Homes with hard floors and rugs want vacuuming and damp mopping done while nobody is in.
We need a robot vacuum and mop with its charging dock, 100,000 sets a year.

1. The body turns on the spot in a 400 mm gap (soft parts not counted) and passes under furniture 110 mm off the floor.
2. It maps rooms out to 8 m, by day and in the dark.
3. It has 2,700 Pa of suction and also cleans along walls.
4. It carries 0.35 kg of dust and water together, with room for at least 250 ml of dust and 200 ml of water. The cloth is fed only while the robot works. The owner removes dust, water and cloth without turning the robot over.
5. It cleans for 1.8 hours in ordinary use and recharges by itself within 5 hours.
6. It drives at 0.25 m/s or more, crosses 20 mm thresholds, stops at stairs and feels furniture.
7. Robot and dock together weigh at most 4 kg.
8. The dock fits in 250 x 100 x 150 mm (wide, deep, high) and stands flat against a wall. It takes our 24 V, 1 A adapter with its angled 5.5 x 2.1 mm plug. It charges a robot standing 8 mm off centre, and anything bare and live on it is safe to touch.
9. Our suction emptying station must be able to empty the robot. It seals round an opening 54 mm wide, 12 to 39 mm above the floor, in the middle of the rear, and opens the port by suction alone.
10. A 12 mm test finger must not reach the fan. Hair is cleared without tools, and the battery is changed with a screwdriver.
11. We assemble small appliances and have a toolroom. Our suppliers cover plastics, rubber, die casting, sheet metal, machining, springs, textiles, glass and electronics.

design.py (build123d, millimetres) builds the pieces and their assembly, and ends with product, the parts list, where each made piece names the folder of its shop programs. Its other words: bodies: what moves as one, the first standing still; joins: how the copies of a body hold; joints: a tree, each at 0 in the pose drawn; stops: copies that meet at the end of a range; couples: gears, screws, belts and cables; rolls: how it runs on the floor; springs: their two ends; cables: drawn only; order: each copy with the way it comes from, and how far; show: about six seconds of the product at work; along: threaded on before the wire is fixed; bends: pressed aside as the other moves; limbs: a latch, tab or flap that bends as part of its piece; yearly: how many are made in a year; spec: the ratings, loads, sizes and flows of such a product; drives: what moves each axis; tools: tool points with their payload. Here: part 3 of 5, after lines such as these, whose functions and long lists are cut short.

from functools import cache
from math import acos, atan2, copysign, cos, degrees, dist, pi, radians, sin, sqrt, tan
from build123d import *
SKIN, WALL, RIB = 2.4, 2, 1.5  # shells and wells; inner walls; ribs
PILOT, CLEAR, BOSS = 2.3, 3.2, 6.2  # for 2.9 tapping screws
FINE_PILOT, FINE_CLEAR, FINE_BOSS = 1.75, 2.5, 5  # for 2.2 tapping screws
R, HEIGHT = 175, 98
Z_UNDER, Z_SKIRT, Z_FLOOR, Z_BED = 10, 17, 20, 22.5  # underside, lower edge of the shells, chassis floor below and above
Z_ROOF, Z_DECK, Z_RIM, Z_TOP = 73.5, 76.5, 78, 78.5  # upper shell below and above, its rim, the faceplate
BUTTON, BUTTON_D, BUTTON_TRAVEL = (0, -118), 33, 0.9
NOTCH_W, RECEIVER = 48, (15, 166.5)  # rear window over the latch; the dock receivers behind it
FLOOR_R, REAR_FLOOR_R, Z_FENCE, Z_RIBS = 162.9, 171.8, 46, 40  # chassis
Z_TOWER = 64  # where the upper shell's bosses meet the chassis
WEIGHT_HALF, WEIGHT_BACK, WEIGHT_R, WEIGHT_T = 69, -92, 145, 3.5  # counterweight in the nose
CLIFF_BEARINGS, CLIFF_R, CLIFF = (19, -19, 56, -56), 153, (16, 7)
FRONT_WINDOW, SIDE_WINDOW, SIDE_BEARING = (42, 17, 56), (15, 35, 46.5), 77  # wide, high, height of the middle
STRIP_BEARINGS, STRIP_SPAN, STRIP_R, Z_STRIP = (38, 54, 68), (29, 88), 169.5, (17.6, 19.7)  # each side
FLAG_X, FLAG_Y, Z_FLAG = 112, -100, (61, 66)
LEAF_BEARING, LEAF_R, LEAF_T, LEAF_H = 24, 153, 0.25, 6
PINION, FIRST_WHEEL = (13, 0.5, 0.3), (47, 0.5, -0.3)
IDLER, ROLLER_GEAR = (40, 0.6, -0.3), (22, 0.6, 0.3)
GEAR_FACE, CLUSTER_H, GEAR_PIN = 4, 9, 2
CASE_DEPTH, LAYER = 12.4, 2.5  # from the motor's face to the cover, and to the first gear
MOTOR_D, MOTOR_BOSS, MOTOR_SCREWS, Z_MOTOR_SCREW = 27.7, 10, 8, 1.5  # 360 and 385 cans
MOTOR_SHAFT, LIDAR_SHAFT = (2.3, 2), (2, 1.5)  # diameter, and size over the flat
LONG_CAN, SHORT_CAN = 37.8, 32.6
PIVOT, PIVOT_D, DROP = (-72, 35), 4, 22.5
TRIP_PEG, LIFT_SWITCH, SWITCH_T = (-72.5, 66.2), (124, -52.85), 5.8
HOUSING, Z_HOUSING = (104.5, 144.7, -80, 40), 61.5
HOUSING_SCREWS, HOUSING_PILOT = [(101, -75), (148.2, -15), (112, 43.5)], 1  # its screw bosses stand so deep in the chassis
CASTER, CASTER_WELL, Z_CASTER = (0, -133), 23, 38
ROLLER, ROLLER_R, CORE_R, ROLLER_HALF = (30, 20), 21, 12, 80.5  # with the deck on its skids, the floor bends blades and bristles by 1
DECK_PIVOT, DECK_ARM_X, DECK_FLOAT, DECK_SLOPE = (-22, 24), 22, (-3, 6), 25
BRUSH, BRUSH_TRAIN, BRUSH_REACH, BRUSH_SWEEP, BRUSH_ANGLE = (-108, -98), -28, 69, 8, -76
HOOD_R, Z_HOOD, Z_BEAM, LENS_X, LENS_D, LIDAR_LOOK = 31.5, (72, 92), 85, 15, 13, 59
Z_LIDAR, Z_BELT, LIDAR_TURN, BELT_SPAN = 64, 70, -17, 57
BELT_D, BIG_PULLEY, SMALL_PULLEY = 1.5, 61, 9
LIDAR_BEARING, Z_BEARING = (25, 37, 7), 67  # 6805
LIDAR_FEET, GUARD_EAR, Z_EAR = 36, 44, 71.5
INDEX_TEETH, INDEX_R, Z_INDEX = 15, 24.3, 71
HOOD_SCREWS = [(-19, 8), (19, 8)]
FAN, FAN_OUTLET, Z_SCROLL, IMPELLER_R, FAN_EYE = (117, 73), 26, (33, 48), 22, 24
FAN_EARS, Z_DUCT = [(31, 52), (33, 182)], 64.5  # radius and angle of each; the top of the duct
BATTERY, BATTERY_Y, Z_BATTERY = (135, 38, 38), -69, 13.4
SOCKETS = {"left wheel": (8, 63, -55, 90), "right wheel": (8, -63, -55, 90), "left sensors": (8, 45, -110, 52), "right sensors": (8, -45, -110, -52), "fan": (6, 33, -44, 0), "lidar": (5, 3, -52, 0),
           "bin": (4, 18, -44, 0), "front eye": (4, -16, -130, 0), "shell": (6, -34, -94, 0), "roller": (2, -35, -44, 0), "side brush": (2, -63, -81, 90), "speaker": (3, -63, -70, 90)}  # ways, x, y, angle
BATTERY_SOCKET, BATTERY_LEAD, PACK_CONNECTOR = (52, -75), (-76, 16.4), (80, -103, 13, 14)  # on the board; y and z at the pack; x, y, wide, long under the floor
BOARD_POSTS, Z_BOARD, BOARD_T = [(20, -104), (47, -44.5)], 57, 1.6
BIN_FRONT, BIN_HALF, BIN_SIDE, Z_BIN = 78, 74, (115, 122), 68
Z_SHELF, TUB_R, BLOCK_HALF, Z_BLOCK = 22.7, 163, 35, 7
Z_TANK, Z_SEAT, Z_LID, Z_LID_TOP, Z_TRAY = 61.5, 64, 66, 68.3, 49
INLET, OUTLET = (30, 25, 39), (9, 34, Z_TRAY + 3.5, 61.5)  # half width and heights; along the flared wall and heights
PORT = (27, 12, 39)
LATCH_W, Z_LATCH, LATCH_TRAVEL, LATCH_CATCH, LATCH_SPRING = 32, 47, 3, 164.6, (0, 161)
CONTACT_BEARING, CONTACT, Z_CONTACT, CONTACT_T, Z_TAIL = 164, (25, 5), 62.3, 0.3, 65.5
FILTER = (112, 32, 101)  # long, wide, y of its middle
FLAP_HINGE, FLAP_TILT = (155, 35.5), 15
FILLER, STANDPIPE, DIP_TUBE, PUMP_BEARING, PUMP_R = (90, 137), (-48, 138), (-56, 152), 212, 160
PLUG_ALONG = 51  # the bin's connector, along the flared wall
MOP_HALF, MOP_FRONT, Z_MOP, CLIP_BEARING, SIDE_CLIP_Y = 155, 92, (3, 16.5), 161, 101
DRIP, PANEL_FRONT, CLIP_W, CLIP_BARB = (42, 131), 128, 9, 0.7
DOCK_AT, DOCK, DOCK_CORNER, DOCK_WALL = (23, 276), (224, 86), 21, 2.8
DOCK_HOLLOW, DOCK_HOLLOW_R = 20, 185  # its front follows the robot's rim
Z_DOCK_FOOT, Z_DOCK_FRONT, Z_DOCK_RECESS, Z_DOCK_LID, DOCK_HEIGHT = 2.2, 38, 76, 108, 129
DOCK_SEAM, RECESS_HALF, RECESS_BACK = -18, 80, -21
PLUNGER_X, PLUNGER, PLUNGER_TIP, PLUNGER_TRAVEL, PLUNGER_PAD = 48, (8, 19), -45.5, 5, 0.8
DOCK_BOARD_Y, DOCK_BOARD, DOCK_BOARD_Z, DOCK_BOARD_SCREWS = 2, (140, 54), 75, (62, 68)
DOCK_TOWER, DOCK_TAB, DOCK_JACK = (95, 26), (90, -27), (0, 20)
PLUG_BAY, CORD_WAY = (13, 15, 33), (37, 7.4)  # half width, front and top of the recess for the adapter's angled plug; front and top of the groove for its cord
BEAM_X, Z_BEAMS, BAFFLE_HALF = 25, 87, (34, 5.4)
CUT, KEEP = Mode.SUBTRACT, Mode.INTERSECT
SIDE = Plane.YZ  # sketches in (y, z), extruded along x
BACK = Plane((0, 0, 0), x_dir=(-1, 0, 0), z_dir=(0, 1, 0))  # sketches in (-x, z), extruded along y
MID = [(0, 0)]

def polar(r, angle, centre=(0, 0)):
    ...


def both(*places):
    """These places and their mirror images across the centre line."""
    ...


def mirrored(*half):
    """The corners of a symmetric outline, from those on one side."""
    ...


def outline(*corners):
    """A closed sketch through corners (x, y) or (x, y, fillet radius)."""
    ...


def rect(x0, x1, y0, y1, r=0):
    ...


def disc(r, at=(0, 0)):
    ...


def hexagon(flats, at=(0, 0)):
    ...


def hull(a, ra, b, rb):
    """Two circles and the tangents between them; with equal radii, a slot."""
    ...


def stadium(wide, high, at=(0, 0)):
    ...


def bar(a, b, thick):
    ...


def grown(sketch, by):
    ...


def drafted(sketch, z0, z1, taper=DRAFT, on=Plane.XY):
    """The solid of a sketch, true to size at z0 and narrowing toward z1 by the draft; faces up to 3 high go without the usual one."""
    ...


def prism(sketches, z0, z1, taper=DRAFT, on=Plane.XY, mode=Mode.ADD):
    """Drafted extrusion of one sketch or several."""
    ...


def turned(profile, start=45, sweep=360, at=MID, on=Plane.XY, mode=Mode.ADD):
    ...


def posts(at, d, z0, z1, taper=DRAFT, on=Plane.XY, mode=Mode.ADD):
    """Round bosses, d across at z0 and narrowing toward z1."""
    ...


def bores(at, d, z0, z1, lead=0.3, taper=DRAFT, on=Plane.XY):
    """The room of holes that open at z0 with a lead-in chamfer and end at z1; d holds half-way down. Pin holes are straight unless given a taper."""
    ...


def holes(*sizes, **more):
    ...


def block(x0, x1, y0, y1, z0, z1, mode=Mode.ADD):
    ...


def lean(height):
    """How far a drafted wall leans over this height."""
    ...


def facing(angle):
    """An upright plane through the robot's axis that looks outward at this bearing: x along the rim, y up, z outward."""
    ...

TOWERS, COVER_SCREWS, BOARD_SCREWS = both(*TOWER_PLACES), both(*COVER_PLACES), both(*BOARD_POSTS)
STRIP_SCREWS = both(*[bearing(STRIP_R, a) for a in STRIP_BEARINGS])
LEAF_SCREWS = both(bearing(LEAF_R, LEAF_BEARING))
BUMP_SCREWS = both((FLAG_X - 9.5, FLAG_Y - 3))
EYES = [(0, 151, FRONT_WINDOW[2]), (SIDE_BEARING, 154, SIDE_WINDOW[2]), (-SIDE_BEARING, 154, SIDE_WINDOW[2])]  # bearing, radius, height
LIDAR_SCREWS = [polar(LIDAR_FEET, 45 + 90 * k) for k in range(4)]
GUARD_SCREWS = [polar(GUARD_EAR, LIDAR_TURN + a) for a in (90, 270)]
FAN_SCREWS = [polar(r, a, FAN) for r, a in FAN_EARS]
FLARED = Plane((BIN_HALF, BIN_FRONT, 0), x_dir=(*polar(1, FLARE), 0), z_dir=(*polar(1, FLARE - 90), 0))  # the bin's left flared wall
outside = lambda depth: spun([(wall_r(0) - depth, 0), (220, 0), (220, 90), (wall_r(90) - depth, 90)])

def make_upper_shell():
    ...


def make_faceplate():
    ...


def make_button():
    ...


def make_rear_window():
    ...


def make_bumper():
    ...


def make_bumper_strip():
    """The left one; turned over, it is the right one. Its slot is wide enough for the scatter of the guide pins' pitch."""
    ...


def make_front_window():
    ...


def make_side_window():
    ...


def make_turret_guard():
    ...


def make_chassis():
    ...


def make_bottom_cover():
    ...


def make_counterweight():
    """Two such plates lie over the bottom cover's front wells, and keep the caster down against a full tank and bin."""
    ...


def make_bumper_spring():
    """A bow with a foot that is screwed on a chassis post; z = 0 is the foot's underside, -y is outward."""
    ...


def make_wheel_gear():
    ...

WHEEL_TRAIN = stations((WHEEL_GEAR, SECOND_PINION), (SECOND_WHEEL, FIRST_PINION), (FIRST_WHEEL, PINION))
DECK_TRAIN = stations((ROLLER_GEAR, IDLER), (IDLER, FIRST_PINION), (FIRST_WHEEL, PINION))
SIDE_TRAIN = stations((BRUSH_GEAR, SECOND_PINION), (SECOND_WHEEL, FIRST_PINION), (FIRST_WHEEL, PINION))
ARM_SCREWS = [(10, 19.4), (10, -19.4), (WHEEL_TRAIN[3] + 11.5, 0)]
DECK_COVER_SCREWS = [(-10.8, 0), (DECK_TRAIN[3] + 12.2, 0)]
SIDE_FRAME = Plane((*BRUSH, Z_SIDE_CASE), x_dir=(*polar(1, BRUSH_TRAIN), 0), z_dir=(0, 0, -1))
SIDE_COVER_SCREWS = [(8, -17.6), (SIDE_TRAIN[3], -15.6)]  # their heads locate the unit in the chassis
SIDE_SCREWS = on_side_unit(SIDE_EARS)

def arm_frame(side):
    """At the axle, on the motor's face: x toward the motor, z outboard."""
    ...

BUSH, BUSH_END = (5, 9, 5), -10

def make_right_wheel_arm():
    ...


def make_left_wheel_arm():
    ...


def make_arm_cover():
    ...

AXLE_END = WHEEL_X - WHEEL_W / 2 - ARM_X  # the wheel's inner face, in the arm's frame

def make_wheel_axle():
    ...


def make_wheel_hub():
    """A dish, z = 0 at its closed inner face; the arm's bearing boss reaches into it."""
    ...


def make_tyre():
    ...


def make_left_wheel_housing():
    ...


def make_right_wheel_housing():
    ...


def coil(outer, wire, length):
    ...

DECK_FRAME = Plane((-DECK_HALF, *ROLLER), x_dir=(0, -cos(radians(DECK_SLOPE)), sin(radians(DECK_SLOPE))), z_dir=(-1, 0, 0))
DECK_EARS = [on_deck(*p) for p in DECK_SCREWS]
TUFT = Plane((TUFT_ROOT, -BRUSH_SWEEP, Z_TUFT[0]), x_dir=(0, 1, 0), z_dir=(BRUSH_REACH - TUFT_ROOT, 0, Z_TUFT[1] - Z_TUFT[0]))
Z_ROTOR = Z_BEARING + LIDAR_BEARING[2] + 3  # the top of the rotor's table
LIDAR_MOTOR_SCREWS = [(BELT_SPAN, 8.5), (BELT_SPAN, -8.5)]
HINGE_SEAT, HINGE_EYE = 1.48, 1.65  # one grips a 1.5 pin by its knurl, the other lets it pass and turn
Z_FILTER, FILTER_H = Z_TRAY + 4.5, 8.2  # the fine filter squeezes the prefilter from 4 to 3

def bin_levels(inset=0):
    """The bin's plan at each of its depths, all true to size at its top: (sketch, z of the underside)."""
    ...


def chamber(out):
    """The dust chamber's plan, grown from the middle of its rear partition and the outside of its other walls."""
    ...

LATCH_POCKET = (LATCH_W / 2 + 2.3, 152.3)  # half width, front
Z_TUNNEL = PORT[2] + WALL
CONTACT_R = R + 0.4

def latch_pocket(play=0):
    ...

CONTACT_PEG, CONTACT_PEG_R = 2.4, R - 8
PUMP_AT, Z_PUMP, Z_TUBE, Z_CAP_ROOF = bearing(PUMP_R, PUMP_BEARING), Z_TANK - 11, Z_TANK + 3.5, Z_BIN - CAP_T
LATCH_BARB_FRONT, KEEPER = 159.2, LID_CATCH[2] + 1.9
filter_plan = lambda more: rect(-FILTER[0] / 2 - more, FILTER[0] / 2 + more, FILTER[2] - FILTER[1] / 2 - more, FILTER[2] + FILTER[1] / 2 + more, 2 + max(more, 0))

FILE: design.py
def make_filter_tray():
    third = FILTER[0] / 3
    with BuildPart() as tray:
        prism(chamber(-1.35) & grown(bin_levels()[0][0], -2.5), Z_TRAY, Z_TRAY + 1.5)
        prism(filter_plan(1.7), Z_TRAY + 1.5, Z_TRAY + 12)
        prism([rect(*sorted(side * (FILTER[0] / 2 + dx) for dx in (1, 20)), FILTER[2] - 0.9, FILTER[2] + 0.9) for side in (1, -1)], Z_TRAY + 1.5, Z_LID - 1)  # finger grips
        prism(filter_plan(0.15), Z_LID, Z_TRAY + 1.5, mode=CUT)
        prism([rect(x - third / 2 + 2, x + third / 2 - 2, FILTER[2] - FILTER[1] / 2 + 2, FILTER[2] + FILTER[1] / 2 - 2, 2) for x in (-third, 0, third)], Z_TRAY, Z_TRAY + 1.5, mode=CUT)
    return tray.part


def make_tray_seal():
    """Lies on the tray's flange; the chamber's walls squeeze it by 0.8, so that no dust passes round the filter."""
    edge = chamber(-0.4) & grown(bin_levels()[0][0], -1.6)
    with BuildPart() as seal:
        prism(edge, 0, 2)
        fillet(seal.edges().filter_by(Axis.Z), 1)
        prism(grown(edge, -2.8), 0, 2, mode=CUT)
    return seal.part


def make_prefilter():
    with BuildPart() as layer:
        prism(filter_plan(0), 0, 4, 0)
    return layer.part


def make_fine_filter():
    with BuildPart() as pack:
        prism(filter_plan(0) - filter_plan(-1.2), 0, FILTER_H, 0)
        folds = [(-FILTER[0] / 2 + 1 + k * (FILTER[0] - 2) / 28, 0.3 + 7 * (k % 2)) for k in range(29)]
        prism(outline(*folds, *[(x, z + 0.8) for x, z in folds[::-1]]), FILTER[2] - FILTER[1] / 2 + 1, FILTER[2] + FILTER[1] / 2 - 1, 0, BACK)
    return pack.part


LATCH_SHELF = Z_TANK - WALL
latch_cup = lambda inset: outline(*mirrored((LATCH_W / 2 - inset, Z_LATCH + inset, 7 - inset), (LATCH_W / 2 - inset, Z_BIN - inset, 1 if inset else 0)))


def make_bin_latch():
    """Cheeks and pads guide it over its whole height, 0.2 free in its pocket, and the spring stands under the barb."""
    half, top, foot = LATCH_POCKET[0] - 0.25, Z_TANK - 0.05, Z_TUNNEL + LATCH_TRAVEL + 0.3
    sides = lambda inner, z0, z1: [rect(*sorted((side * inner, side * half)), z0, z1) for side in (1, -1)]
    with BuildPart() as latch:
        # guides, the spring's shelf and the plate between them
        prism(sides(LATCH_W / 2 - 0.5, Z_LATCH + 8, top) + sides(LATCH_W / 2 - 0.5, foot, Z_LATCH), LATCH_CATCH, R, on=BACK)
        prism(rect(-half, half, foot, top), LATCH_CATCH, LATCH_CATCH + 1.8, on=BACK)
        prism(rect(-half, half, foot, top) - rect(-half + 1.9, half - 1.9, 40, LATCH_SHELF - 0.04), LATCH_CATCH, 150, on=BACK)
        prism([rect(x - 0.7, x + 0.7, LATCH_SHELF - 5, LATCH_SHELF + 1) for x in (4, -4)], LATCH_CATCH, LATCH_SPRING[1] - 3.5, on=BACK)
        add(Pos(0, -0.1) * latch_pocket(0.13)[0], mode=KEEP)  # the catch presses it on the pocket's front wall, so its play lies behind it
        add(drafted(latch_cup(0), LATCH_CATCH, R + 1, on=BACK)[0] & drafted(disc(R), 40, 70, 0)[0])
        prism(latch_cup(1.8), R + 1, LATCH_CATCH + 1.8, on=BACK, mode=CUT)
        # the barb: three ribs with a 26 degree lead-in
        barb = outline((LATCH_BARB_FRONT, top - 1), (LATCH_BARB_FRONT, Z_BIN - 0.05), (LATCH_CATCH - 0.5, Z_BIN + 2.3), (LATCH_CATCH, Z_BIN + 2.35), (LATCH_CATCH, top - 1))
        for x in (-4.6, 0, 4.6):
            add(drafted(barb, x - 1, x + 1, 0, SIDE)[0] & drafted(rect(-x - 0.85, -x + 0.85, 50, 80), LATCH_CATCH, 158, on=BACK)[0])
    return latch.part


LATCH_COIL, LATCH_SPRING_L = (6, 0.5), LATCH_SHELF - Z_TUNNEL


def make_latch_spring():
    return coil(*LATCH_COIL, LATCH_SPRING_L)


FLAP = Plane((0, *FLAP_HINGE), x_dir=(-1, 0, 0), z_dir=(0, cos(radians(FLAP_TILT)), sin(radians(FLAP_TILT))))  # y up the flap, z outward
FLAP_HALF, FLAP_L, FRAME_FRONT, FLAP_NOTCH = 23.6, 21.3, 151, 4.4
FLAP_COIL, FLAP_TURNS, FLAP_LEGS = (1.3, 0.4, 0.45), 7, [(10, 88 + FLAP_TILT), (6.4, 40)]  # mean radius, wire, pitch; length and heading of the leg in, on the flap, and of the leg out, under the tunnel's roof
FLAP_WOUND = 360 * (FLAP_TURNS + 1) + FLAP_LEGS[1][1] - FLAP_LEGS[0][1]
FLAP_PIN_ENDS = (FLAP_HALF - FLAP_NOTCH, -FLAP_HALF)
port_window = lambda: drafted(rect(-FLAP_HALF + 1.4, FLAP_HALF - 1.4, 16.6, 32, 2), 166, FRAME_FRONT - 1, on=BACK)


def make_port_frame():
    half, z0, z1 = PORT
    with BuildPart() as frame:
        prism(rect(-half + 0.05, half - 0.05, z0 + 0.05, z1 - 0.05, 2.5), R + 1, FRAME_FRONT, on=BACK)
        prism(disc(R - 2), 0, 50, 0, mode=KEEP)
        prism(rect(-40, 40, z0 + 2, 50), R + 1, FLAP_HINGE[0] + 5.5, on=BACK, mode=CUT)
        add(drafted(rect(-FLAP_HALF - 0.4, FLAP_HALF + 0.4, z0 + 2, 50), R + 1, 140, on=BACK)[0] & drafted(rect(-40, 40, -40, 40), -0.8, 40, 0, FLAP)[0], mode=CUT)
        prism(rect(-FLAP_HALF - 0.2, FLAP_HALF + 0.2, FLAP_HINGE[1] - 2.3, 50), 158, FLAP_HINGE[0] - 2.3, on=BACK, mode=CUT)
        add(port_window(), mode=CUT)
        for side in (1, -1):
            holes([FLAP_HINGE], HINGE_EYE, side * half, side * FLAP_HALF, 0.2, 0, SIDE)
    return frame.part


def flap_pin_holes():
    return [bores(MID, HINGE_SEAT, -x, -x + copysign(5.5, x), 0.2, 0, SIDE)[0] for x in FLAP_PIN_ENDS]


def make_port_flap():
    with BuildPart() as flap:
        prism(rect(-FLAP_HALF, FLAP_HALF, -FLAP_L, 0), -0.8, 0.8)
        prism(disc(1.9), -FLAP_HALF, FLAP_HALF, 0, SIDE)
        block(-FLAP_HALF, -FLAP_PIN_ENDS[0], -2.6, 2, -2, 2, CUT)  # room for the spring
        add(flap_pin_holes(), mode=CUT)
    return flap.part


def flap_spring_legs():
    """Where each leg leaves the coil, and its tip."""
    r, _, pitch = FLAP_COIL
    return [((*polar(r, heading - 90), z), (*polar(way * length, heading, polar(r, heading - 90)), z)) for (length, heading), way, z in zip(FLAP_LEGS, (-1, 1), (0, pitch * FLAP_WOUND / 360))]


def make_flap_spring():  # the coils are drawn as a ring
    r, wire, pitch = FLAP_COIL
    with BuildPart() as spring:
        turned(rect(r - wire / 2 - 0.01, r + wire / 2 + 0.01, -wire / 2 - 0.01, pitch * FLAP_WOUND / 360 + wire / 2 + 0.01))
        for root, tip in flap_spring_legs():
            posts(MID, wire, 0, dist(root, tip), 0, Plane(root, z_dir=Vector(tip) - Vector(root)))
    return spring.part


def make_port_panel():
    """Closes the channel under the port that levels the water in the tank's two wings."""
    with BuildPart() as panel:
        prism(rect(-40, 40, PANEL_FRONT, 156, 3), Z_UNDER, Z_BLOCK - 0.4)
        prism(rect(-38.2, 38.2, PANEL_FRONT + 1.8, 154.2, 1.5), Z_UNDER, Z_BLOCK + 1.1, mode=CUT)
    return panel.part


CONTACT_BEND, CONTACT_TAIL, CONTACT_NECK = 2 * CONTACT_T, 11.5, 6


def make_charge_contact():
    """z = 0 is the back of its face, y is up from the face's middle; the tail points to -z."""
    top = Z_TAIL - Z_CONTACT
    with BuildPart() as contact:
        prism(stadium(*CONTACT), 0, CONTACT_T)
        tail = outline((0, 0), (0, CONTACT_T), (top + CONTACT_T, CONTACT_T, CONTACT_BEND + CONTACT_T), (top + CONTACT_T, -CONTACT_TAIL), (top, -CONTACT_TAIL), (top, 0, CONTACT_BEND))
        prism(tail, -CONTACT_NECK / 2, CONTACT_NECK / 2, 0, SIDE)
        holes([(0, CONTACT_PEG_R - CONTACT_R)], CONTACT_PEG + 0.1, top, top + 1, 0, on=BACK)
    return contact.part


def mop_clips():
    """Planes on the tub's wall at each clip: y up, z away from the tub."""
    rear = [facing(side * CLIP_BEARING).offset(TUB_R) for side in (1, -1)]
    return rear + [Plane((side * (BIN_HALF - 0.6), SIDE_CLIP_Y, 0), x_dir=(0, side, 0), z_dir=(side, 0, 0)) for side in (1, -1)]


def clip_frame(plane):
    return Plane(plane.origin, x_dir=plane.x_dir, z_dir=(0, 0, 1))  # y points into the tub


def clip_windows():
    """The mould's steel under each barb; it leaves a 45 degree ramp, so that a pull takes the mop off."""
    window = drafted(rect(-CLIP_W / 2 - 0.3, CLIP_W / 2 + 0.3, -0.3, 1.6), Z_MOP[0], 16)[0] & drafted(outline((-1, 0), (2, 0), (2, 12.8), (0.7, 12.8), (-1, 11.1)), -6, 6, 0, SIDE)[0]
    return [window.solid().moved(clip_frame(p).location) for p in mop_clips()]


def mop_notches():
    """Openings in the mop plate's rim: for the port's block and for a finger at each rear clip."""
    notch = lambda a, b, z: outline((a, z), (b, z), (b + lean(20 - z), 20), (a - lean(20 - z), 20))
    return [drafted(notch(*sides), 140, 180, 0, BACK)[0] & outside(4) for sides in ((-BLOCK_HALF - 0.5, BLOCK_HALF + 0.5, Z_BLOCK - 0.5), (47, 80, Z_MOP[0] + WALL), (-80, -47, Z_MOP[0] + WALL))]


def make_mop_plate():
    z0, z1 = Z_MOP
    plan = rect(-MOP_HALF, MOP_HALF, MOP_FRONT, 200) & disc(R + 0.3)
    with BuildPart() as plate:
        prism(plan, z0, z0 + WALL)
        prism((disc(R - 0.3) & rect(-MOP_HALF + 0.6, MOP_HALF - 0.6, MOP_FRONT + 1, 200)) - disc(R - 2.3), z0 + WALL, z1)
        add(mop_notches(), mode=CUT)
        hook = outline((CLIP_BARB, z0 + WALL), (CLIP_BARB, 13.2), (-0.3, 14.8), (-1.18, 14.8), (-1.3, z0 + WALL))
        for k, plane in enumerate(mop_clips()):
            frame = clip_frame(plane)
            add((drafted(hook, -6, 6, 0, SIDE)[0] & drafted(rect(-CLIP_W / 2, CLIP_W / 2, -5, 5), z0 + WALL, 16)[0]).moved(frame.location))
            if k < 2:  # finger grip
                prism(rect(-6, 6, -10.5, -8.5), z0 + WALL, 14.8, on=frame)
        add(clip_windows(), mode=CUT)
        # ribs under the tub, whose ends take the floor's drag to the port panel, and gutters that share the water between two drip holes
        prism([rect(x - 0.8, x + 0.8, MOP_FRONT + 3, PANEL_FRONT - 0.1) for x in (-60, -20, 20, 60)], z0 + WALL, Z_UNDER)
        gutters = lambda r: [hull(a, r, b, r) for a, b in ((STANDPIPE, (0, STANDPIPE[1])), ((0, STANDPIPE[1]), (0, DRIP[1])), both(DRIP))]
        prism(gutters(3.8), z0 + WALL, z0 + WALL + 1.3)
        prism(gutters(2.4), z0 + WALL + 1.3, z0 + WALL, mode=CUT)
        holes(both(DRIP), 2, z0 + WALL, z0, 0)
    return plate.part


CLOTH_T = Z_MOP[0] + 1  # the plate presses its pile down by 1, whether the tank is full or not


def make_mop_cloth():
    with BuildPart() as cloth:
        prism(rect(-MOP_HALF, MOP_HALF, MOP_FRONT - 8, 200) & disc(R + 2), 0, CLOTH_T, 0)
    return cloth.part


def make_cloth_hem():
    """The cloth's corded front edge."""
    with BuildPart() as hem:
        prism(rect(MOP_FRONT - 8, MOP_FRONT - 0.2, CLOTH_T, Z_UNDER, 2.5), -MOP_HALF, MOP_HALF, 0, SIDE)
    return hem.part


# ---------------------------------------------------------------- fan duct
FAN_ON_FLARE = FLARED.to_local_coords(Vector(*FAN, 0))
DUCT_MOUTH, DUCT_END = 1.9, FAN_ON_FLARE.Z + FAN_EYE / 2 + 4
duct_section = lambda inset: rect(OUTLET[0] - 4 + inset, OUTLET[1] + 4 - inset + 2.6, Z_SCROLL[1] + inset, Z_DUCT - inset, 4 - inset)
UPRIGHT = Plane((0, 0, 0), x_dir=(1, 0, 0), z_dir=(0, 1, 0))


def duct_inlet():
    return bores([(FAN_ON_FLARE.X, -FAN_ON_FLARE.Z)], FAN_EYE + 2.5, Z_SCROLL[1] - 1, Z_SCROLL[1] + 3, 0, on=UPRIGHT)


def make_fan_duct():
    """In the frame of the bin's flared wall: x along it, y up, z away from the bin."""
    with BuildPart() as duct:
        prism(duct_section(0), DUCT_MOUTH, DUCT_END)
        prism(duct_section(1.8), DUCT_MOUTH, DUCT_END - 1.8, mode=CUT)
        add(duct_inlet(), mode=CUT)
        for k in (-1, 0, 1):  # vanes that keep a child's finger from the impeller when the bin is out
            x = (OUTLET[0] + OUTLET[1] + 2.6) / 2 + 9 * k
            prism(rect(x - 0.95, x + 0.95, Z_SCROLL[1] + 5.4, Z_DUCT - 0.3), DUCT_END - 1, DUCT_MOUTH + 1.5)
        prism(duct_section(0), DUCT_MOUTH, DUCT_END, mode=KEEP)
    return duct.part


def make_duct_seal():
    with BuildPart() as seal:
        prism(duct_section(0) - duct_section(3.1), 0, 3)
    return seal.part


def make_battery_pad():
    with BuildPart() as pad:
        prism(rect(-50, 50, -12, 12, 2), 0, 1.5)
    return pad.part


# ---------------------------------------------------------------- dock: its own origin is on the floor under its middle
dock_box = lambda inset: rect(-DOCK[0] / 2 + inset, DOCK[0] / 2 - inset, -DOCK[1] / 2 + inset, DOCK[1] / 2 - inset, DOCK_CORNER - inset)


@cache
def dock_plan(inset):
    with BuildSketch(mode=Mode.PRIVATE) as plan:
        add(dock_box(inset) - disc(DOCK_HOLLOW_R + inset, (0, -DOCK[1] / 2 + DOCK_HOLLOW - DOCK_HOLLOW_R)))
        fillet([v for v in plan.vertices() if v.Y < -30 and abs(v.X) < 89], 14 - inset)
    return plan.sketch


def dock_notch():
    """Where the dark front replaces the white body."""
    side = outline((-60, Z_DOCK_FRONT), (DOCK_SEAM - 0.3, Z_DOCK_FRONT, 9), (DOCK_SEAM + 0.5, Z_DOCK_LID), (-60, Z_DOCK_LID))
    return [*drafted(side, -130, 130, 0, SIDE), *drafted(rect(-80, 80, Z_DOCK_FRONT, Z_DOCK_LID), -50, -10, 0, BACK)]


DOCK_FEET, Z_LID_SEAT = both((101, -22), (80, 32.5)), Z_DOCK_LID + 1.3
dock_room = lambda: drafted(dock_plan(DOCK_WALL), Z_DOCK_LID, Z_DOCK_FOOT + DOCK_WALL)


def plug_bay(more=0):
    """The recess in the back that hides the plug, and the groove that leads its cord out to the right, so that the dock stands flat against the wall."""
    half, front, top = PLUG_BAY
    return [*drafted(rect(-half - more, half + more, front - more, 60), Z_DOCK_FOOT, top + more), *drafted(rect(-130, 0, CORD_WAY[0] - more, 60), Z_DOCK_FOOT, CORD_WAY[1] + more)]


def jack_hole():
    return bores([DOCK_JACK], 8.1, PLUG_BAY[1] + 0.5, PLUG_BAY[1] - DOCK_WALL - 0.1, 0, 0, BACK)


def make_dock_body():
    floor = Z_DOCK_FOOT + DOCK_WALL
    with BuildPart() as body:
        prism(dock_plan(0), Z_DOCK_LID, Z_DOCK_FOOT)
        add(dock_room()[0] - plug_bay(DOCK_WALL), mode=CUT)
        add(plug_bay(), mode=CUT)
        for notch in dock_notch():
            add(notch, mode=CUT)
        # hollow posts for the deck and the front, and the socket's hole
        posts(both(DOCK_TOWER), 10.4, floor, Z_DOCK_LID - 12)
        posts(both(DOCK_TOWER), BOSS, Z_DOCK_LID - 12, Z_DOCK_LID)
        holes(both(DOCK_TOWER), 6.4, Z_DOCK_FOOT, Z_DOCK_LID - 30)
        holes(both(DOCK_TOWER), 4.6, Z_DOCK_LID - 30, Z_DOCK_LID - 14, 0)
        holes(both(DOCK_TOWER), PILOT, Z_DOCK_LID, Z_DOCK_LID - 10)
        posts(both(DOCK_TAB), 7.2, floor, Z_DOCK_FRONT + 3)
        holes(both(DOCK_TAB), 3.6, Z_DOCK_FOOT, Z_DOCK_FRONT - 9)
        holes(both(DOCK_TAB), PILOT, Z_DOCK_FRONT + 3, Z_DOCK_FRONT - 7)
        add(jack_hole(), mode=CUT)
    return body.part


def dock_recess(more):
    return drafted(rect(-RECESS_HALF - more, RECESS_HALF + more, Z_DOCK_RECESS - more, 130), -50, RECESS_BACK + more, on=BACK)[0]


def dock_front_room():
    return drafted(dock_plan(2.2), Z_DOCK_LID, 20)[0] - dock_recess(2.2)


SLEEVE_END = DOCK_BOARD_Y - PLUNGER_TRAVEL - WALL
plunger_section = lambda more, x=0, z=0: rect(x - PLUNGER[0] / 2 - more, x + PLUNGER[0] / 2 + more, z - PLUNGER[1] / 2 - more, z + PLUNGER[1] / 2 + more, 2.5 + more)
plunger_guides = lambda: [drafted(plunger_section(0.3, x, Z_CONTACT), SLEEVE_END, -40, on=BACK)[0] for x in (PLUNGER_X, -PLUNGER_X)]


def dock_front_limits():
    """How far the front reaches: to the seam on each side, and past the recess in the middle."""
    edge = outline((-60, Z_DOCK_FRONT + 0.65), (DOCK_SEAM - 0.45, Z_DOCK_FRONT + 0.1, 9), (DOCK_SEAM + 0.35, Z_DOCK_LID - 0.2), (-60, Z_DOCK_LID - 0.75))
    middle = outline((-60, Z_DOCK_FRONT + 0.65), (-10, Z_DOCK_FRONT + 0.1), (-10, Z_DOCK_LID - 0.2), (-60, Z_DOCK_LID - 0.75))
    return drafted(edge, -130, 130, 0, SIDE)[0] + (drafted(middle, -130, 130, 0, SIDE)[0] & drafted(rect(-RECESS_HALF - 5, RECESS_HALF + 5, 0, 130), -10, -50, on=BACK)[0])


def make_dock_front():
    with BuildPart() as front:
        add(drafted(dock_plan(0), Z_DOCK_LID, 20)[0] - dock_recess(0))
        add(dock_front_room(), mode=CUT)
        add(dock_front_limits(), mode=KEEP)
        # sleeves for the plungers, bosses for the board and tabs for the body
        within = drafted(dock_plan(1), Z_DOCK_LID, 20)[0]
        behind = [*[drafted(plunger_section(2.3, x, Z_CONTACT) + rect(x - PLUNGER[0] / 2 - 2.3, x + PLUNGER[0] / 2 + 2.3, Z_CONTACT, Z_DOCK_RECESS - 1), -36, SLEEVE_END, on=BACK)[0] for x in (PLUNGER_X, -PLUNGER_X)],
                  *[drafted(disc(2.6, p), -38, DOCK_BOARD_Y, on=BACK)[0] for p in both(DOCK_BOARD_SCREWS)],
                  *[drafted(rect(x - 5, x + 5, Z_DOCK_FRONT + 2.87, Z_DOCK_FRONT + 5.4), -44, DOCK_TAB[1] + 4.5, on=BACK)[0] for x, _ in both(DOCK_TAB)]]
        add([solid & within for solid in behind])
        add(plunger_guides(), mode=CUT)
        holes(both(DOCK_BOARD_SCREWS), FINE_PILOT, DOCK_BOARD_Y, DOCK_BOARD_Y - 9.5, on=BACK)
        holes(both(DOCK_TAB), CLEAR, Z_DOCK_FRONT + 2.6, Z_DOCK_FRONT + 5.6, 0)
    return front.part


DOCK_CONTACT, PLUNGER_L = (3, 13.4, 10, 0.3), SLEEVE_END - PLUNGER_TIP  # wide, high, legs, thick
PLUNGER_SEAT = 30  # from the nose to the spring


def make_dock_plunger():
    """z = 0 at its nose, +z into the dock."""
    with BuildPart() as plunger:
        prism(plunger_section(0.1), PLUNGER_L, 0)
        fillet(plunger.faces().sort_by(Axis.Z)[0].edges(), 1)
        prism(plunger_section(1.8), PLUNGER_L, PLUNGER_L + WALL)
        prism(plunger_section(-1.05), PLUNGER_L + WALL, 2.5, mode=CUT)
        prism([rect(-DOCK_CONTACT[0] / 2 - 0.05, DOCK_CONTACT[0] / 2 + 0.05, *sorted((side * (DOCK_CONTACT[1] / 2 - 1.4), side * (DOCK_CONTACT[1] / 2 + 0.05)))) for side in (1, -1)], 0, 2.5, mode=CUT)
        prism(rect(-DOCK_CONTACT[0] / 2 + 0.1, DOCK_CONTACT[0] / 2 - 0.1, 1.4 - DOCK_CONTACT[1] / 2, DOCK_CONTACT[1] / 2 - 1.4), 0, -PLUNGER_PAD)  # holds the contact ahead of the nose's corners, as the robot's strips meet it at 16 degrees
        # web that seats the spring, and its pilot
        prism(rect(-3.4, 3.4, -1, 1), 2.5, PLUNGER_SEAT)
        prism(rect(-1.7, 1.7, -0.7, 0.7), PLUNGER_SEAT, PLUNGER_SEAT + 3)
    return plunger.part


def make_dock_contact():
    """A staple; z = 0 is the outside of its face."""
    wide, high, legs, t = DOCK_CONTACT
    with BuildPart() as contact:
        prism(outline(*mirrored((high / 2, 0, 3 * t), (high / 2, legs))) - outline(*mirrored((high / 2 - t, t, 2 * t), (high / 2 - t, legs + 1))), -wide / 2, wide / 2, 0, SIDE)
    return contact.part


DOCK_COIL, DOCK_SPRING_L = (4.8, 0.4), DOCK_BOARD_Y - PLUNGER_TIP - PLUNGER_SEAT


def make_dock_spring():
    return coil(*DOCK_COIL, DOCK_SPRING_L)


def make_dock_board():
    with BuildPart() as board:
        prism(rect(-DOCK_BOARD[0] / 2, DOCK_BOARD[0] / 2, -DOCK_BOARD[1] / 2, DOCK_BOARD[1] / 2, 2), 0, BOARD_T)
        holes([(x, z - DOCK_BOARD_Z) for x, z in both(DOCK_BOARD_SCREWS)], FINE_CLEAR, 0, BOARD_T, 0)
        holes(both((BEAM_X / 2, Z_BEAMS - DOCK_BOARD_Z)), 2.2, 0, BOARD_T, 0)
    return board.part


BAFFLE_DEPTH = DOCK_BOARD_Y - RECESS_BACK - 2.3


def make_beam_baffle():
    """A cell for each infrared diode; z = 0 on the board. The middle slit makes a narrow beam, and the outer windows cut the side beams off at the centre line."""
    half, high = BAFFLE_HALF
    with BuildPart() as baffle:
        prism(rect(-half, half, -high, high, 1), 0, BAFFLE_DEPTH)
        cells = [(-BEAM_X / 2 + 1.2, BEAM_X / 2 - 1.2), (BEAM_X / 2 + 1.2, half - 1.5), (1.5 - half, -BEAM_X / 2 - 1.2)]
        prism([rect(*cell, 1.5 - high, high - 1.5) for cell in cells], 0, BAFFLE_DEPTH - 1.5, mode=CUT)
        prism([rect(*ends, -3, 3) for ends in ((-0.8, 0.8), (BEAM_X, BEAM_X + 6.5), (-BEAM_X - 6.5, -BEAM_X))], BAFFLE_DEPTH, BAFFLE_DEPTH - 1.5, mode=CUT)
        posts(both((BEAM_X / 2, 0)), 2.1, 0, -BOARD_T)
    return baffle.part


def make_dock_deck():
    with BuildPart() as deck:
        prism(dock_box(DOCK_WALL), Z_DOCK_LID, Z_DOCK_LID + 12)
        prism(dock_box(DOCK_WALL + WALL), Z_DOCK_LID + 12, Z_DOCK_LID + WALL, mode=CUT)
        prism(dock_box(0.8), Z_DOCK_LID, Z_LID_SEAT)
        holes(both(DOCK_TOWER), CLEAR, Z_DOCK_LID + WALL, Z_DOCK_LID)
        holes(MID, 5, Z_DOCK_LID + WALL, Z_DOCK_LID)
    return deck.part


dock_lid_room = lambda: drafted(dock_box(DOCK_WALL - 0.2), Z_LID_SEAT, DOCK_HEIGHT - DOCK_WALL)


def make_dock_lid():
    with BuildPart() as lid:
        prism(dock_box(-0.2), Z_LID_SEAT, DOCK_HEIGHT)
        fillet(lid.faces().sort_by(Axis.Z)[-1].edges(), 1.5)
        add(dock_lid_room(), mode=CUT)
        holes(MID, 3.4, DOCK_HEIGHT - DOCK_WALL, DOCK_HEIGHT)
    return lid.part


def make_light_pipe():
    with BuildPart() as pipe:
        turned([(0, DOCK_HEIGHT), (1.66, DOCK_HEIGHT), (1.66, DOCK_HEIGHT - DOCK_WALL), (3, DOCK_HEIGHT - DOCK_WALL), (3, DOCK_HEIGHT - DOCK_WALL - 1.4), (1.8, DOCK_HEIGHT - DOCK_WALL - 1.4), (1.55, Z_DOCK_LID - 2), (0, Z_DOCK_LID - 2)])
    return pipe.part


def make_cleaning_tool():
    with BuildPart() as tool:
        prism(hull((-35, 0), 7, (30, 0), 5) + rect(10, 40, 0, 6, 1), 0, 3)
        prism([hull((x, 4), 1.1, (x, 12), 0.7) for x in range(13, 40, 4)], 0, 3)
        prism(hull((-37, 0), 2.5, (-30, -9), 1.2), 0, 3, mode=CUT)  # hook for threads
    return tool.part


# ---------------------------------------------------------------- bought parts
def tapping_screw(d, length, head, high):
    """Pan head with a cross recess; the shank points to -z."""
    with BuildPart() as screw:
        turned([(0, -length), (0.1 * d, -length), (d / 2, 0.8 * d - length), (d / 2, 0), (head / 2, 0), (head / 2, 0.55 * high), (head / 3, high), (0, high)])
        cross_recess(d, high)
    return screw.part


def machine_screw(d, length, head, high):
    with BuildPart() as screw:
        turned([(0, -length), (0.38 * d, -length), (d / 2, 0.12 * d - length), (d / 2, 0), (head / 2, 0), (head / 2, 0.45 * high), (0.3 * head, high), (0, high)])
        cross_recess(d, high)
    return screw.part


def cross_recess(d, high):
    prism(rect(-d / 2, d / 2, -d / 10, d / 10) + rect(-d / 10, d / 10, -d / 2, d / 2), high, high / 3, 0, mode=CUT)


def dowel(d, length):
    with BuildPart() as pin:
        turned([(0, 0), (0.4 * d, 0), (d / 2, d / 10), (d / 2, length - d / 10), (0.4 * d, length), (0, length)])
    return pin.part


def ring(bore, outside, length, edge=0.3):
    with BuildPart() as bush:
        Cylinder(outside / 2, length, align=(Align.CENTER, Align.CENTER, Align.MIN))
        Cylinder(bore / 2, 3 * length, mode=CUT)
        chamfer(bush.edges().filter_by(GeomType.CIRCLE), edge)
    return bush.part


def e_clip(groove, outside, thick):
    """Open toward -y."""
    with BuildPart() as clip:
        prism(disc(outside / 2) - disc(groove / 2) - outline(*mirrored((0.425 * groove, 0), (0.425 * groove, -groove / 2), (0.65 * groove, -1.25 * groove))), 0, thick)
    return clip.part

def motor_can(d, length, cap, tabs, boss, shaft, screws, thread):
    """A brushed motor: its face lies on z = 0, the can at -z, screws and terminals along y."""
    with BuildPart() as can:
        turned([(0, -length - tabs / 2), (boss[0] / 2, -length - tabs / 2), (boss[0] / 2, -length), (d / 2 - 0.5, -length), (d / 2 - 0.5, cap - length), (d / 2, cap - length), (d / 2, 0, 0.9), (boss[0] / 2, 0), (boss[0] / 2, boss[1]), (0, boss[1])])
        prism([rect(-d / 20, d / 20, y - 0.2, y + 0.2) for y in (d / 3, -d / 3)], -length, -length - tabs, 0)
        holes(MID, shaft[0] + 0.04, boss[1], -length - tabs, 0, 0)
        holes([(0, screws), (0, -screws)], thread, 0, -3, 0)
    return can.part


def motor_shaft(section, front, back):
    d, over_flat = section
    with BuildPart() as shaft:
        turned([(0, -back), (d / 2, -back), (d / 2, front - 0.2), (d / 2 - 0.2, front), (0, front)])
        block(over_flat - d / 2, d, -d, d, LAYER, front, CUT)
    return shaft.part


def make_motor_385():
    return motor_can(MOTOR_D, LONG_CAN, 5.5, 5, (MOTOR_BOSS, 2), MOTOR_SHAFT, MOTOR_SCREWS, 2.5)


def make_motor_360():
    return motor_can(MOTOR_D, SHORT_CAN, 5.5, 3, (MOTOR_BOSS, 2), MOTOR_SHAFT, MOTOR_SCREWS, 2.5)


def make_motor_300():
    return motor_can(24.4, 12.3, 2.5, 2.5, (6, 1.2), LIDAR_SHAFT, LIDAR_MOTOR_SCREWS[0][1], 2)


ENCODER_BACK = LONG_CAN + 4.2  # the outer face of the Hall board


def make_encoder_shaft():
    """The wheel motor's shaft with the eight-pole magnet on its rear end."""
    with BuildPart() as shaft:
        add(motor_shaft(MOTOR_SHAFT, 12, ENCODER_BACK + 3.5))
        posts(MID, 11, -ENCODER_BACK - 0.8, -ENCODER_BACK - 3.3)
    return shaft.part


def make_encoder_board():
    with BuildPart() as board:
        prism(disc(12.5) - disc(2.5) - [rect(-MOTOR_D / 20, MOTOR_D / 20, y - 0.2, y + 0.2) for y in (MOTOR_D / 3, -MOTOR_D / 3)], 1.2 - ENCODER_BACK, -ENCODER_BACK)
        prism([rect(-10.8, -6.8, -5, 5), bar(polar(6.2, 35), polar(7.8, 35), 4), bar(polar(6.2, -35), polar(7.8, -35), 4)], -ENCODER_BACK, -ENCODER_BACK - 3)  # socket and two Hall sensors
    return board.part


def make_lift_switch():
    with BuildPart() as case:
        prism(rect(-6.4, 6.4, -1.5, 5, 0.4) - [disc(1, p) for p in both((3.25, 0))], 0, SWITCH_T, 0)
        prism([rect(x - 0.25, x + 0.25, -5, -1.5) for x in (-5.1, 0, 5.1)], 2.3, 3.5)
        prism(rect(-2.3, -0.7, 5, 5.88), 2.1, 3.7)
    return case.part


def make_lift_switch_lever():
    with BuildPart() as lever:
        prism(bar((-5.4, 5.3), polar(10.8, 12.5, (-5.4, 5.3)), 0.2) + rect(-5.7, -5.3, 5, 5.3), 1.3, 4.5, 0)
    return lever.part


def make_tact_switch():
    with BuildPart() as body:
        block(-3, 3, -3, 3, 0, 3.5)
        prism([rect(-4.5, 4.5, y - 0.35, y + 0.35) for y in (2.25, -2.25)], 0, 0.3)
        holes(MID, 3.7, 3.5, 1.3, 0)
    return body.part


def make_tact_plunger():
    with BuildPart() as plunger:
        posts(MID, 3.5, 2.7, 7, 0)
    return plunger.part


def make_speaker():
    with BuildPart() as speaker:
        turned([(0, -1.2), (5, -2), (11, -0.6), (12, -0.6), (12, 0), (14, 0), (14, -1.1), (11.7, -1.1), (11.4, -3.1), (6.75, -3.1), (6.75, -5, 0.5), (0, -5)])
    return speaker.part


PLUG_H = 8


def mated_plug(ways):
    """A 2.0 mm wire-to-board header with its keyed plug."""
    with BuildPart() as plug:
        block(-ways - 0.95, ways + 0.95, -2.25, 2.25, 0, 6)
        block(-ways - 0.9, ways + 0.9, -1.5, 1.9, 6, PLUG_H)
        block(-ways + 1.5, ways - 1.5, -2.25, -1.7, 2, 6, CUT)
    return plug.part


def make_battery_plug():
    """A side-entry 3.96 mm header with its latched plug; the wires leave toward +x."""
    with BuildPart() as plug:
        block(-1, 8, -7.9, 7.9, 0, 8.5)
        block(8, 18, -7.8, 7.8, 0.5, 8)
        block(5, 16, -3, 3, 8, 10)
    return plug.part


def make_pack_connector():
    """The receptacle in the chassis floor with the pack's plug, which a finger pulls out toward +y."""
    _, _, wide, long = PACK_CONNECTOR
    with BuildPart() as connector:
        block(-wide / 2, wide / 2, -long / 2, long / 2, Z_UNDER + SKIN + 0.6, Z_BED + 1.5)
        block(-wide / 2 - 1, wide / 2 + 1, -long / 2 - 1, long / 2, Z_FLOOR - 1.2, Z_FLOOR)
        block(-wide / 2 + 0.8, wide / 2 - 0.8, long / 2, long / 2 + 10, Z_UNDER + SKIN + 1.2, Z_FLOOR - 0.8)
    return connector.part


def make_battery():
    long, wide, high = BATTERY
    with BuildPart() as pack:
        prism(rect(-wide / 2, wide / 2, 0, high, 8), -long / 2, long / 2, 0, SIDE)
        chamfer(pack.edges().filter_by(Plane.YZ), 1)
    return pack.part


def make_cliff_sensor():
    """z = 0 at the underside of the chassis floor."""
    long, wide = CLIFF
    with BuildPart() as sensor:
        block(-long / 2 - 0.02, long / 2 + 0.02, -wide / 2 - 0.02, wide / 2 + 0.02, -4.5, Z_BED - Z_FLOOR)
        block(-long / 2 - 2.5, long / 2 + 2.5, -wide / 2 - 0.5, wide / 2 + 0.5, -1.2, 0)
        block(-2.5, 2.5, -2, 2, 0, 6)
        turned([(0, -4.5), (2.2, -4.5), (1.4, -5.6), (0, -5.8)], at=both((4, 0)))
    return sensor.part


def make_infrared_eye():
    """Looks toward -y; z = 0 on its post."""
    with BuildPart() as eye:
        prism(rect(-3.5, 3.5, -6, 3.5, 1) - disc(FINE_CLEAR / 2), 0, WALL)
        block(-6, 6, -10.5, -4.5, 0, 9)
        turned([(0, 10.5), (2.2, 10.5), (1.5, 11.7), (0, 12)], at=both((2.8, 5)), on=facing(0))
    return eye.part


def make_bump_sensor():
    """A light barrier under its own small board; z = 0 is the board's top."""
    reach = FLAG_X - BUMP_SCREWS[0][0]
    with BuildPart() as sensor:
        prism(rect(-3.5, reach + 5.5, -3.5, 3.5, 1) - disc(FINE_CLEAR / 2), 0, -BOARD_T)
        prism([rect(reach + dx - 1.7, reach + dx + 1.7, -2.5, 2.5) for dx in (3.3, -3.3)], -BOARD_T, -8, 0)
    return sensor.part


def make_rear_receiver():
    with BuildPart() as receiver:
        block(-3, 3, -2, 1, 0, -4.8)
        turned([(0, 1), (2, 1), (1.3, 2.1), (0, 2.4)], at=[(0, -2.4)], on=BACK)
    return receiver.part


SCROLL, SPOUT = (25, 31), (14, 28)  # radii at the tongue and at the outlet; inner side and length of the outlet


def scroll_outline(inset):
    """The blower's spiral, with its outlet toward +x."""
    spiral = [polar(SCROLL[0] + (SCROLL[1] - SCROLL[0]) * k / 6 - inset, -30 + 50 * k) for k in range(7)]
    with BuildSketch(mode=Mode.PRIVATE) as plan:
        with BuildLine():
            for k in (0, 2, 4):
                ThreePointArc(*spiral[k : k + 3])
            Polyline(spiral[-1], (SPOUT[1], inset - SCROLL[1]), (SPOUT[1], -SPOUT[0] - inset), (spiral[0][0] - inset / 2, -SPOUT[0] - inset), spiral[0])
        make_face()
    return plan.sketch


def make_blower():
    z0, z1 = Z_SCROLL
    ears = [polar(r, angle - FAN_OUTLET) for r, angle in FAN_EARS]
    with BuildPart() as blower:
        prism(scroll_outline(0), z0, z1, 0)
        prism([hull((0, 0), 8, ear, 3.6) for ear in ears], z0, z0 + 2.5)
        prism(scroll_outline(1.5), z0 + 1.5, z1 - 1.5, 0, mode=CUT)
        turned([(0, z0), (17, z0), (15, z0 - 2), (15, Z_BED + 1.5, 1), (0, Z_BED + 1.5)])
        turned([(0, z1), (15.5, z1), (15.5, z1 + 0.2), (FAN_EYE / 2 + 1.2, z1 + 0.2), (FAN_EYE / 2 + 1.2, z1 + 2.2), (FAN_EYE / 2 + 0.7, z1 + 2.8), (0, z1 + 2.8)])
        holes(MID, FAN_EYE - 1, z1 + 2.8, z1 - 1.5, 0, 0)
        holes(MID, 3.06, z0 + 1.5, Z_BED + 3, 0, 0)
        holes(ears, CLEAR, z0 + 2.5, z0, 0)
    return blower.part


def make_impeller():
    z0, z1 = Z_SCROLL
    with BuildPart() as impeller:
        turned([(0, Z_BED + 3.1), (1.5, Z_BED + 3.1), (1.5, z0 + 2.2), (IMPELLER_R, z0 + 2.2), (IMPELLER_R, z0 + 3.2), (7, z0 + 3.2), (2.5, z0 + 8), (0, z0 + 8)])
        prism([bar(polar(9, 40 * k), polar(IMPELLER_R - 0.6, 40 * k - 45), 0.9) for k in range(9)], z0 + 3.2, z1 - 3.2, 0)
        turned([(FAN_EYE / 2, z1 - 3.2), (IMPELLER_R, z1 - 3.2), (IMPELLER_R, z1 - 2.3), (FAN_EYE / 2, z1 - 2.3)])
    return impeller.part


def make_ranging_head():
    """Laser, line sensor, the turning coil and the light barrier over the base's teeth; looks toward -y."""
    top = Z_HOOD[1] - 1.6
    with BuildPart() as head:
        prism(rect(-24, 24, -13, 14, 2) & disc(27.5), Z_ROTOR, top, 0)
        posts([(x, Z_BEAM) for x in (LENS_X, -LENS_X)], 10.4, 12, 20.8, 0, facing(0))
        holes([(x, Z_BEAM) for x in (LENS_X, -LENS_X)], 7, 20.8, 19.5, 0.8, on=facing(0))
        posts(MID, 15, Z_ROTOR, Z_BEARING + 2, 0)
        block(INDEX_R - 3.1, INDEX_R + 3, -2.3, 2.3, Z_INDEX - 3, Z_ROTOR + 2)
        block(INDEX_R - 1.2, INDEX_R + 1.1, -3, 3, Z_INDEX - 3, Z_INDEX + 1.5, CUT)
        holes(HOOD_SCREWS, FINE_BOSS + 0.1, Z_ROTOR, top, 0, 0)
    return head.part


def make_ranging_coil():
    with BuildPart() as coil_board:
        turned([(0, Z_LIDAR + WALL), (10.45, Z_LIDAR + WALL), (10.45, Z_BEARING + 6), (8.2, Z_BEARING + 6), (8.2, Z_BEARING + 0.6), (0, Z_BEARING + 0.6)])
    return coil_board.part


def make_lidar_belt():
    with BuildPart() as belt:
        with BuildSketch(mode=Mode.PRIVATE) as run:
            add(hull((0, 0), BIG_PULLEY / 2, (BELT_SPAN, 0), SMALL_PULLEY / 2))
        path = run.face().outer_wire()
        with BuildSketch(Plane(path @ 0, z_dir=path % 0)):
            Circle(BELT_D / 2)
        sweep(path=path)
    return belt.part


def make_pump():
    """Lies along x with its two barbs at +x; z = 0 under it."""
    with BuildPart() as pump:
        prism(rect(-6.3, 6.3, 0, 11, 3), -13, 3, 0, SIDE)
        prism(rect(-6.3, 6.3, 0, 15.9, 1), 3, 12, 0, SIDE)
        posts(both((3, Z_TUBE - Z_PUMP)), 2.4, 12, 17, 0, SIDE)
    return pump.part


def make_tube_elbow():
    """One barb points down through the tank cover, the other to -x."""
    z = Z_TUBE - Z_TANK - WALL
    with BuildPart() as elbow:
        turned([(0, 2.9), (2.4, 2.9), (2.4, 0), (1.77, 0), (1.77, -2), (1.2, -2.6), (1.2, -6), (0, -6)])
        posts([(0, z)], 2.4, -1, -6, 0, SIDE)
        holes(MID, 1.4, -6, z + 0.7, 0, 0)
        holes([(0, z)], 1.4, -6, 0.3, 0, 0, SIDE)
    return elbow.part


def make_bay_connector():
    """In the frame of the flared wall, on the floor of its notch."""
    with BuildPart() as connector:
        block(-6.1, 6.1, 0, 4, 1, 7)
        posts([(x, 1.4) for x in (-3.8, -1.3, 1.3, 3.8)], 1, 1, 0)
    return connector.part


def make_bin_connector():
    with BuildPart() as connector:
        block(-6, 6, 0, 2.8, -6, 0)
    return connector.part


def make_hook_and_loop():
    with BuildPart() as tape:
        prism(rect(-25, 25, -8, 8, 2), 0, -0.8)
    return tape.part


def make_dock_jack():
    with BuildPart() as jack:
        turned([(0, -13), (3.25, -13), (3.25, -8), (4, -8), (4, 0), (5, 0), (5, 2), (2.85, 2), (2.85, -7), (1, -7), (1, 0.5), (0, 0.5)])
    return jack.part


def make_jack_nut():
    with BuildPart() as nut:
        prism(hexagon(13) - disc(4), 0, 4, 0)
    return nut.part


def make_dock_foot():
    with BuildPart() as foot:
        turned([(0, 0), (4, 0), (3.5, -Z_DOCK_FOOT, 0.7), (0, -Z_DOCK_FOOT)])
    return foot.part


# ---------------------------------------------------------------- places
HERE, FLIP, HALF_TOOTH = Location(), Rot(180, 0, 0), 15
ARMS = [arm_frame(side).location for side in (1, -1)]  # left, right
DECK_UNIT, SIDE_UNIT, LIDAR, LOOK = DECK_FRAME.location, SIDE_FRAME.location, Rot(0, 0, LIDAR_TURN), Rot(0, 0, LIDAR_LOOK)
AT_DOCK, AT_FAN, AT_CASTER, AT_ROLLER = Pos(*DOCK_AT), Pos(*FAN) * Rot(0, 0, FAN_OUTLET), Pos(*CASTER), Pos(0, *ROLLER)
AT_BRUSH, ROLLER_PHASE = Pos(*BRUSH) * Rot(0, 0, BRUSH_ANGLE), 60 - DECK_SLOPE
GEAR_UNITS = [(ARMS[0], WHEEL_TRAIN), (ARMS[1], WHEEL_TRAIN), (DECK_UNIT, DECK_TRAIN), (SIDE_UNIT, SIDE_TRAIN)]
MOTORS = [frame * Pos(train[3], 0) for frame, train in GEAR_UNITS]
LIDAR_MOTOR = LIDAR * Pos(BELT_SPAN, 0, Z_LIDAR)
TOP_LAYER, Z_PARTS = LAYER + CLUSTER_H, Z_BOARD + BOARD_T
across = lambda x, y, z: Pos(x, y, z) * SIDE.location  # z points to +x
on_rim = lambda r, angle, z: Rot(0, 0, angle) * Pos(0, -r, z)
upright = lambda frame, x, spin=HALF_TOOTH: frame * Pos(x, 0, LAYER) * Rot(0, 0, spin)
inverted = lambda frame, x: frame * Pos(x, 0, TOP_LAYER) * FLIP * Rot(0, 0, HALF_TOOTH)
downward = lambda places, z, frame=HERE: [frame * Pos(*p, z) for p in places]
upward = lambda places, z: [Pos(*p, z) * FLIP for p in places]
in_dock = lambda x, y, z: AT_DOCK * Pos(x, y, z) * BACK.location  # z points to +y

FIRST_GEARS = [upright(ARMS[0], WHEEL_TRAIN[2]), upright(ARMS[1], WHEEL_TRAIN[2]), upright(DECK_UNIT, DECK_TRAIN[2], 0), inverted(SIDE_UNIT, SIDE_TRAIN[2])]
SECOND_GEARS = [inverted(ARMS[0], WHEEL_TRAIN[1]), inverted(ARMS[1], WHEEL_TRAIN[1]), upright(SIDE_UNIT, SIDE_TRAIN[1])]
IDLER_GEAR = DECK_UNIT * Pos(DECK_TRAIN[1], 0, TOP_LAYER - GEAR_FACE) * Rot(0, 0, 180 / IDLER[0])
SHAFTS = [motor * Rot(0, 0, -spin * FIRST_WHEEL[0] / PINION[0]) for motor, spin in zip(MOTORS, (HALF_TOOTH, HALF_TOOTH, 0, -HALF_TOOTH))]
PINIONS = [shaft * Pos(0, 0, z) for shaft, z in zip(SHAFTS, (LAYER, LAYER, LAYER, TOP_LAYER - GEAR_FACE))]
LIFT_SWITCHES = [Pos(*LIFT_SWITCH, Z_HOUSING + SWITCH_T) * FLIP, Pos(-LIFT_SWITCH[0], LIFT_SWITCH[1], Z_HOUSING) * Rot(0, 0, 180)]
LEAVES = [on_rim(LEAF_R, side * LEAF_BEARING, Z_FENCE) for side in (1, -1)]
CLIFFS = [on_rim(CLIFF_R, angle, Z_FLOOR) for angle in CLIFF_BEARINGS]
EYE_PLACES = [on_rim(r, angle, z - 5) for angle, r, z in EYES]
Z_BUMP = Z_FLAG[1] + 2.5
BUMP_SENSORS = [Pos(*p, Z_BUMP) * Rot(0, 0, angle) for p, angle in zip(BUMP_SCREWS, (0, 180))]
RECEIVERS = both((*RECEIVER, Z_ROOF))
TUFTS = [AT_BRUSH * Rot(0, 0, 120 * k) * TUFT.location for k in range(3)]
CONNECTOR = FLARED.location * Pos(PLUG_ALONG, Z_TANK + WALL)
PUMP = Pos(*PUMP_AT, Z_PUMP) * Rot(0, 0, PUMP_BEARING + 180)
PLUNGERS = [in_dock(x, PLUNGER_TIP, Z_CONTACT) for x in (PLUNGER_X, -PLUNGER_X)]
JACK_Y = PLUG_BAY[1] + lean(DOCK_JACK[1] + 5 - Z_DOCK_FOOT)
AT_FLAP_SPRING = across(FLAP_PIN_ENDS[0] + 0.45, *FLAP_HINGE)
sockets = lambda ways: [Pos(x, y, Z_PARTS) * Rot(0, 0, angle) for n, x, y, angle in SOCKETS.values() if n == ways]

SCREWS = {
    "Body screw": {
        "shell": upward(TOWERS, Z_TOWER - WALL), "housings": upward(both(*HOUSING_SCREWS), Z_FLOOR), "cover": upward(COVER_SCREWS, Z_FLOOR - WALL),
        "board": downward(BOARD_SCREWS, Z_PARTS), "lidar": downward(LIDAR_SCREWS, Z_LIDAR + WALL, LIDAR), "turret": downward(GUARD_SCREWS, Z_EAR + WALL), "fan": downward(FAN_SCREWS, Z_SCROLL[0] + 2.5),
        "deck": downward(DECK_EARS, WALL, DECK_UNIT), "dock front": downward(both(DOCK_TAB), Z_DOCK_FRONT + 5.25, AT_DOCK), "dock deck": downward(both(DOCK_TOWER), Z_DOCK_LID + WALL, AT_DOCK)},
    "Long screw": {"side drive": upward(SIDE_SCREWS, Z_FLOOR)},
    "Fine screw": {
        "left arm": downward(ARM_SCREWS, CASE_DEPTH + WALL, ARMS[0]), "right arm": downward(ARM_SCREWS, CASE_DEPTH + WALL, ARMS[1]), "deck cover": downward(DECK_COVER_SCREWS, CASE_DEPTH + WALL, DECK_UNIT),
        "strip": upward(STRIP_SCREWS, Z_STRIP[0]), "hood": downward(HOOD_SCREWS, Z_HOOD[1], LOOK), "eyes": [eye * Pos(0, 0, WALL) for eye in EYE_PLACES],
        "dock board": [in_dock(x, DOCK_BOARD_Y + BOARD_T, z) for x, z in both(DOCK_BOARD_SCREWS)]},
    "Short screw": {"leaves": downward(LEAF_SCREWS, Z_FENCE + LEAF_T), "bump sensors": upward(BUMP_SCREWS, Z_BUMP - BOARD_T), "side cover": downward(SIDE_COVER_SCREWS, CASE_DEPTH + WALL, SIDE_UNIT)},
    "Motor screw": {f"motor {k}": downward([(0, MOTOR_SCREWS), (0, -MOTOR_SCREWS)], Z_MOTOR_SCREW, motor) for k, motor in enumerate(MOTORS, 1)},
    "Lidar motor screw": {"lidar motor": downward(LIDAR_MOTOR_SCREWS, Z_LIDAR + WALL, LIDAR)},
}
all_screws = lambda kind: [place for group in SCREWS[kind].values() for place in group]
copies = lambda piece, places: [place * piece for place in places]

if __name__ == "__main__":
    assembly = Compound(children=[
        HERE * make_chassis(),  # Chassis-1
        HERE * make_upper_shell(),  # Upper shell-1
        HERE * make_faceplate(),  # Faceplate-1
        HERE * make_bottom_cover(),  # Bottom cover-1
        *copies(make_counterweight(), [Pos(0, 0, Z_UNDER + SKIN + k * WEIGHT_T) for k in range(2)]),  # Counterweight
        HERE * make_turret_guard(),  # Turret guard-1
        HERE * make_rear_window(),  # Rear window-1
        Pos(*BUTTON) * make_button(),  # Button-1
        HERE * make_bumper(),  # Bumper-1
        *copies(make_bumper_strip(), [HERE, Pos(0, 0, sum(Z_STRIP)) * Rot(0, 180, 0)]),  # Bumper strip
        HERE * make_front_window(),  # Front window-1
        *copies(make_side_window(), [Rot(0, 0, side * SIDE_BEARING) for side in (1, -1)]),  # Side window
        *copies(make_bumper_spring(), LEAVES),  # Bumper spring

        HERE * make_left_wheel_housing(),  # Left wheel housing-1
        HERE * make_right_wheel_housing(),  # Right wheel housing-1
        ARMS[0] * make_left_wheel_arm(),  # Left wheel arm-1
        ARMS[1] * make_right_wheel_arm(),  # Right wheel arm-1
        *copies(make_arm_cover(), ARMS),  # Arm cover
        *copies(dowel(PIVOT_D, 40), [across(side * (HOUSING[0] + HOUSING[1]) / 2 - 20, *PIVOT) for side in (1, -1)]),  # Arm pin
        *copies(ring(*BUSH), [arm * Pos(0, 0, z) for arm in ARMS for z in (WALL - BUSH[2], BUSH_END)]),  # Axle bush
        *copies(make_wheel_axle(), ARMS),  # Wheel axle
        *copies(make_wheel_gear(), [upright(arm, 0, 0) for arm in ARMS]),  # Wheel gear
        *copies(make_wheel_hub(), [arm * Pos(0, 0, AXLE_END) for arm in ARMS]),  # Wheel hub
        *copies(make_tyre(), [arm * Pos(0, 0, AXLE_END) for arm in ARMS]),  # Tyre
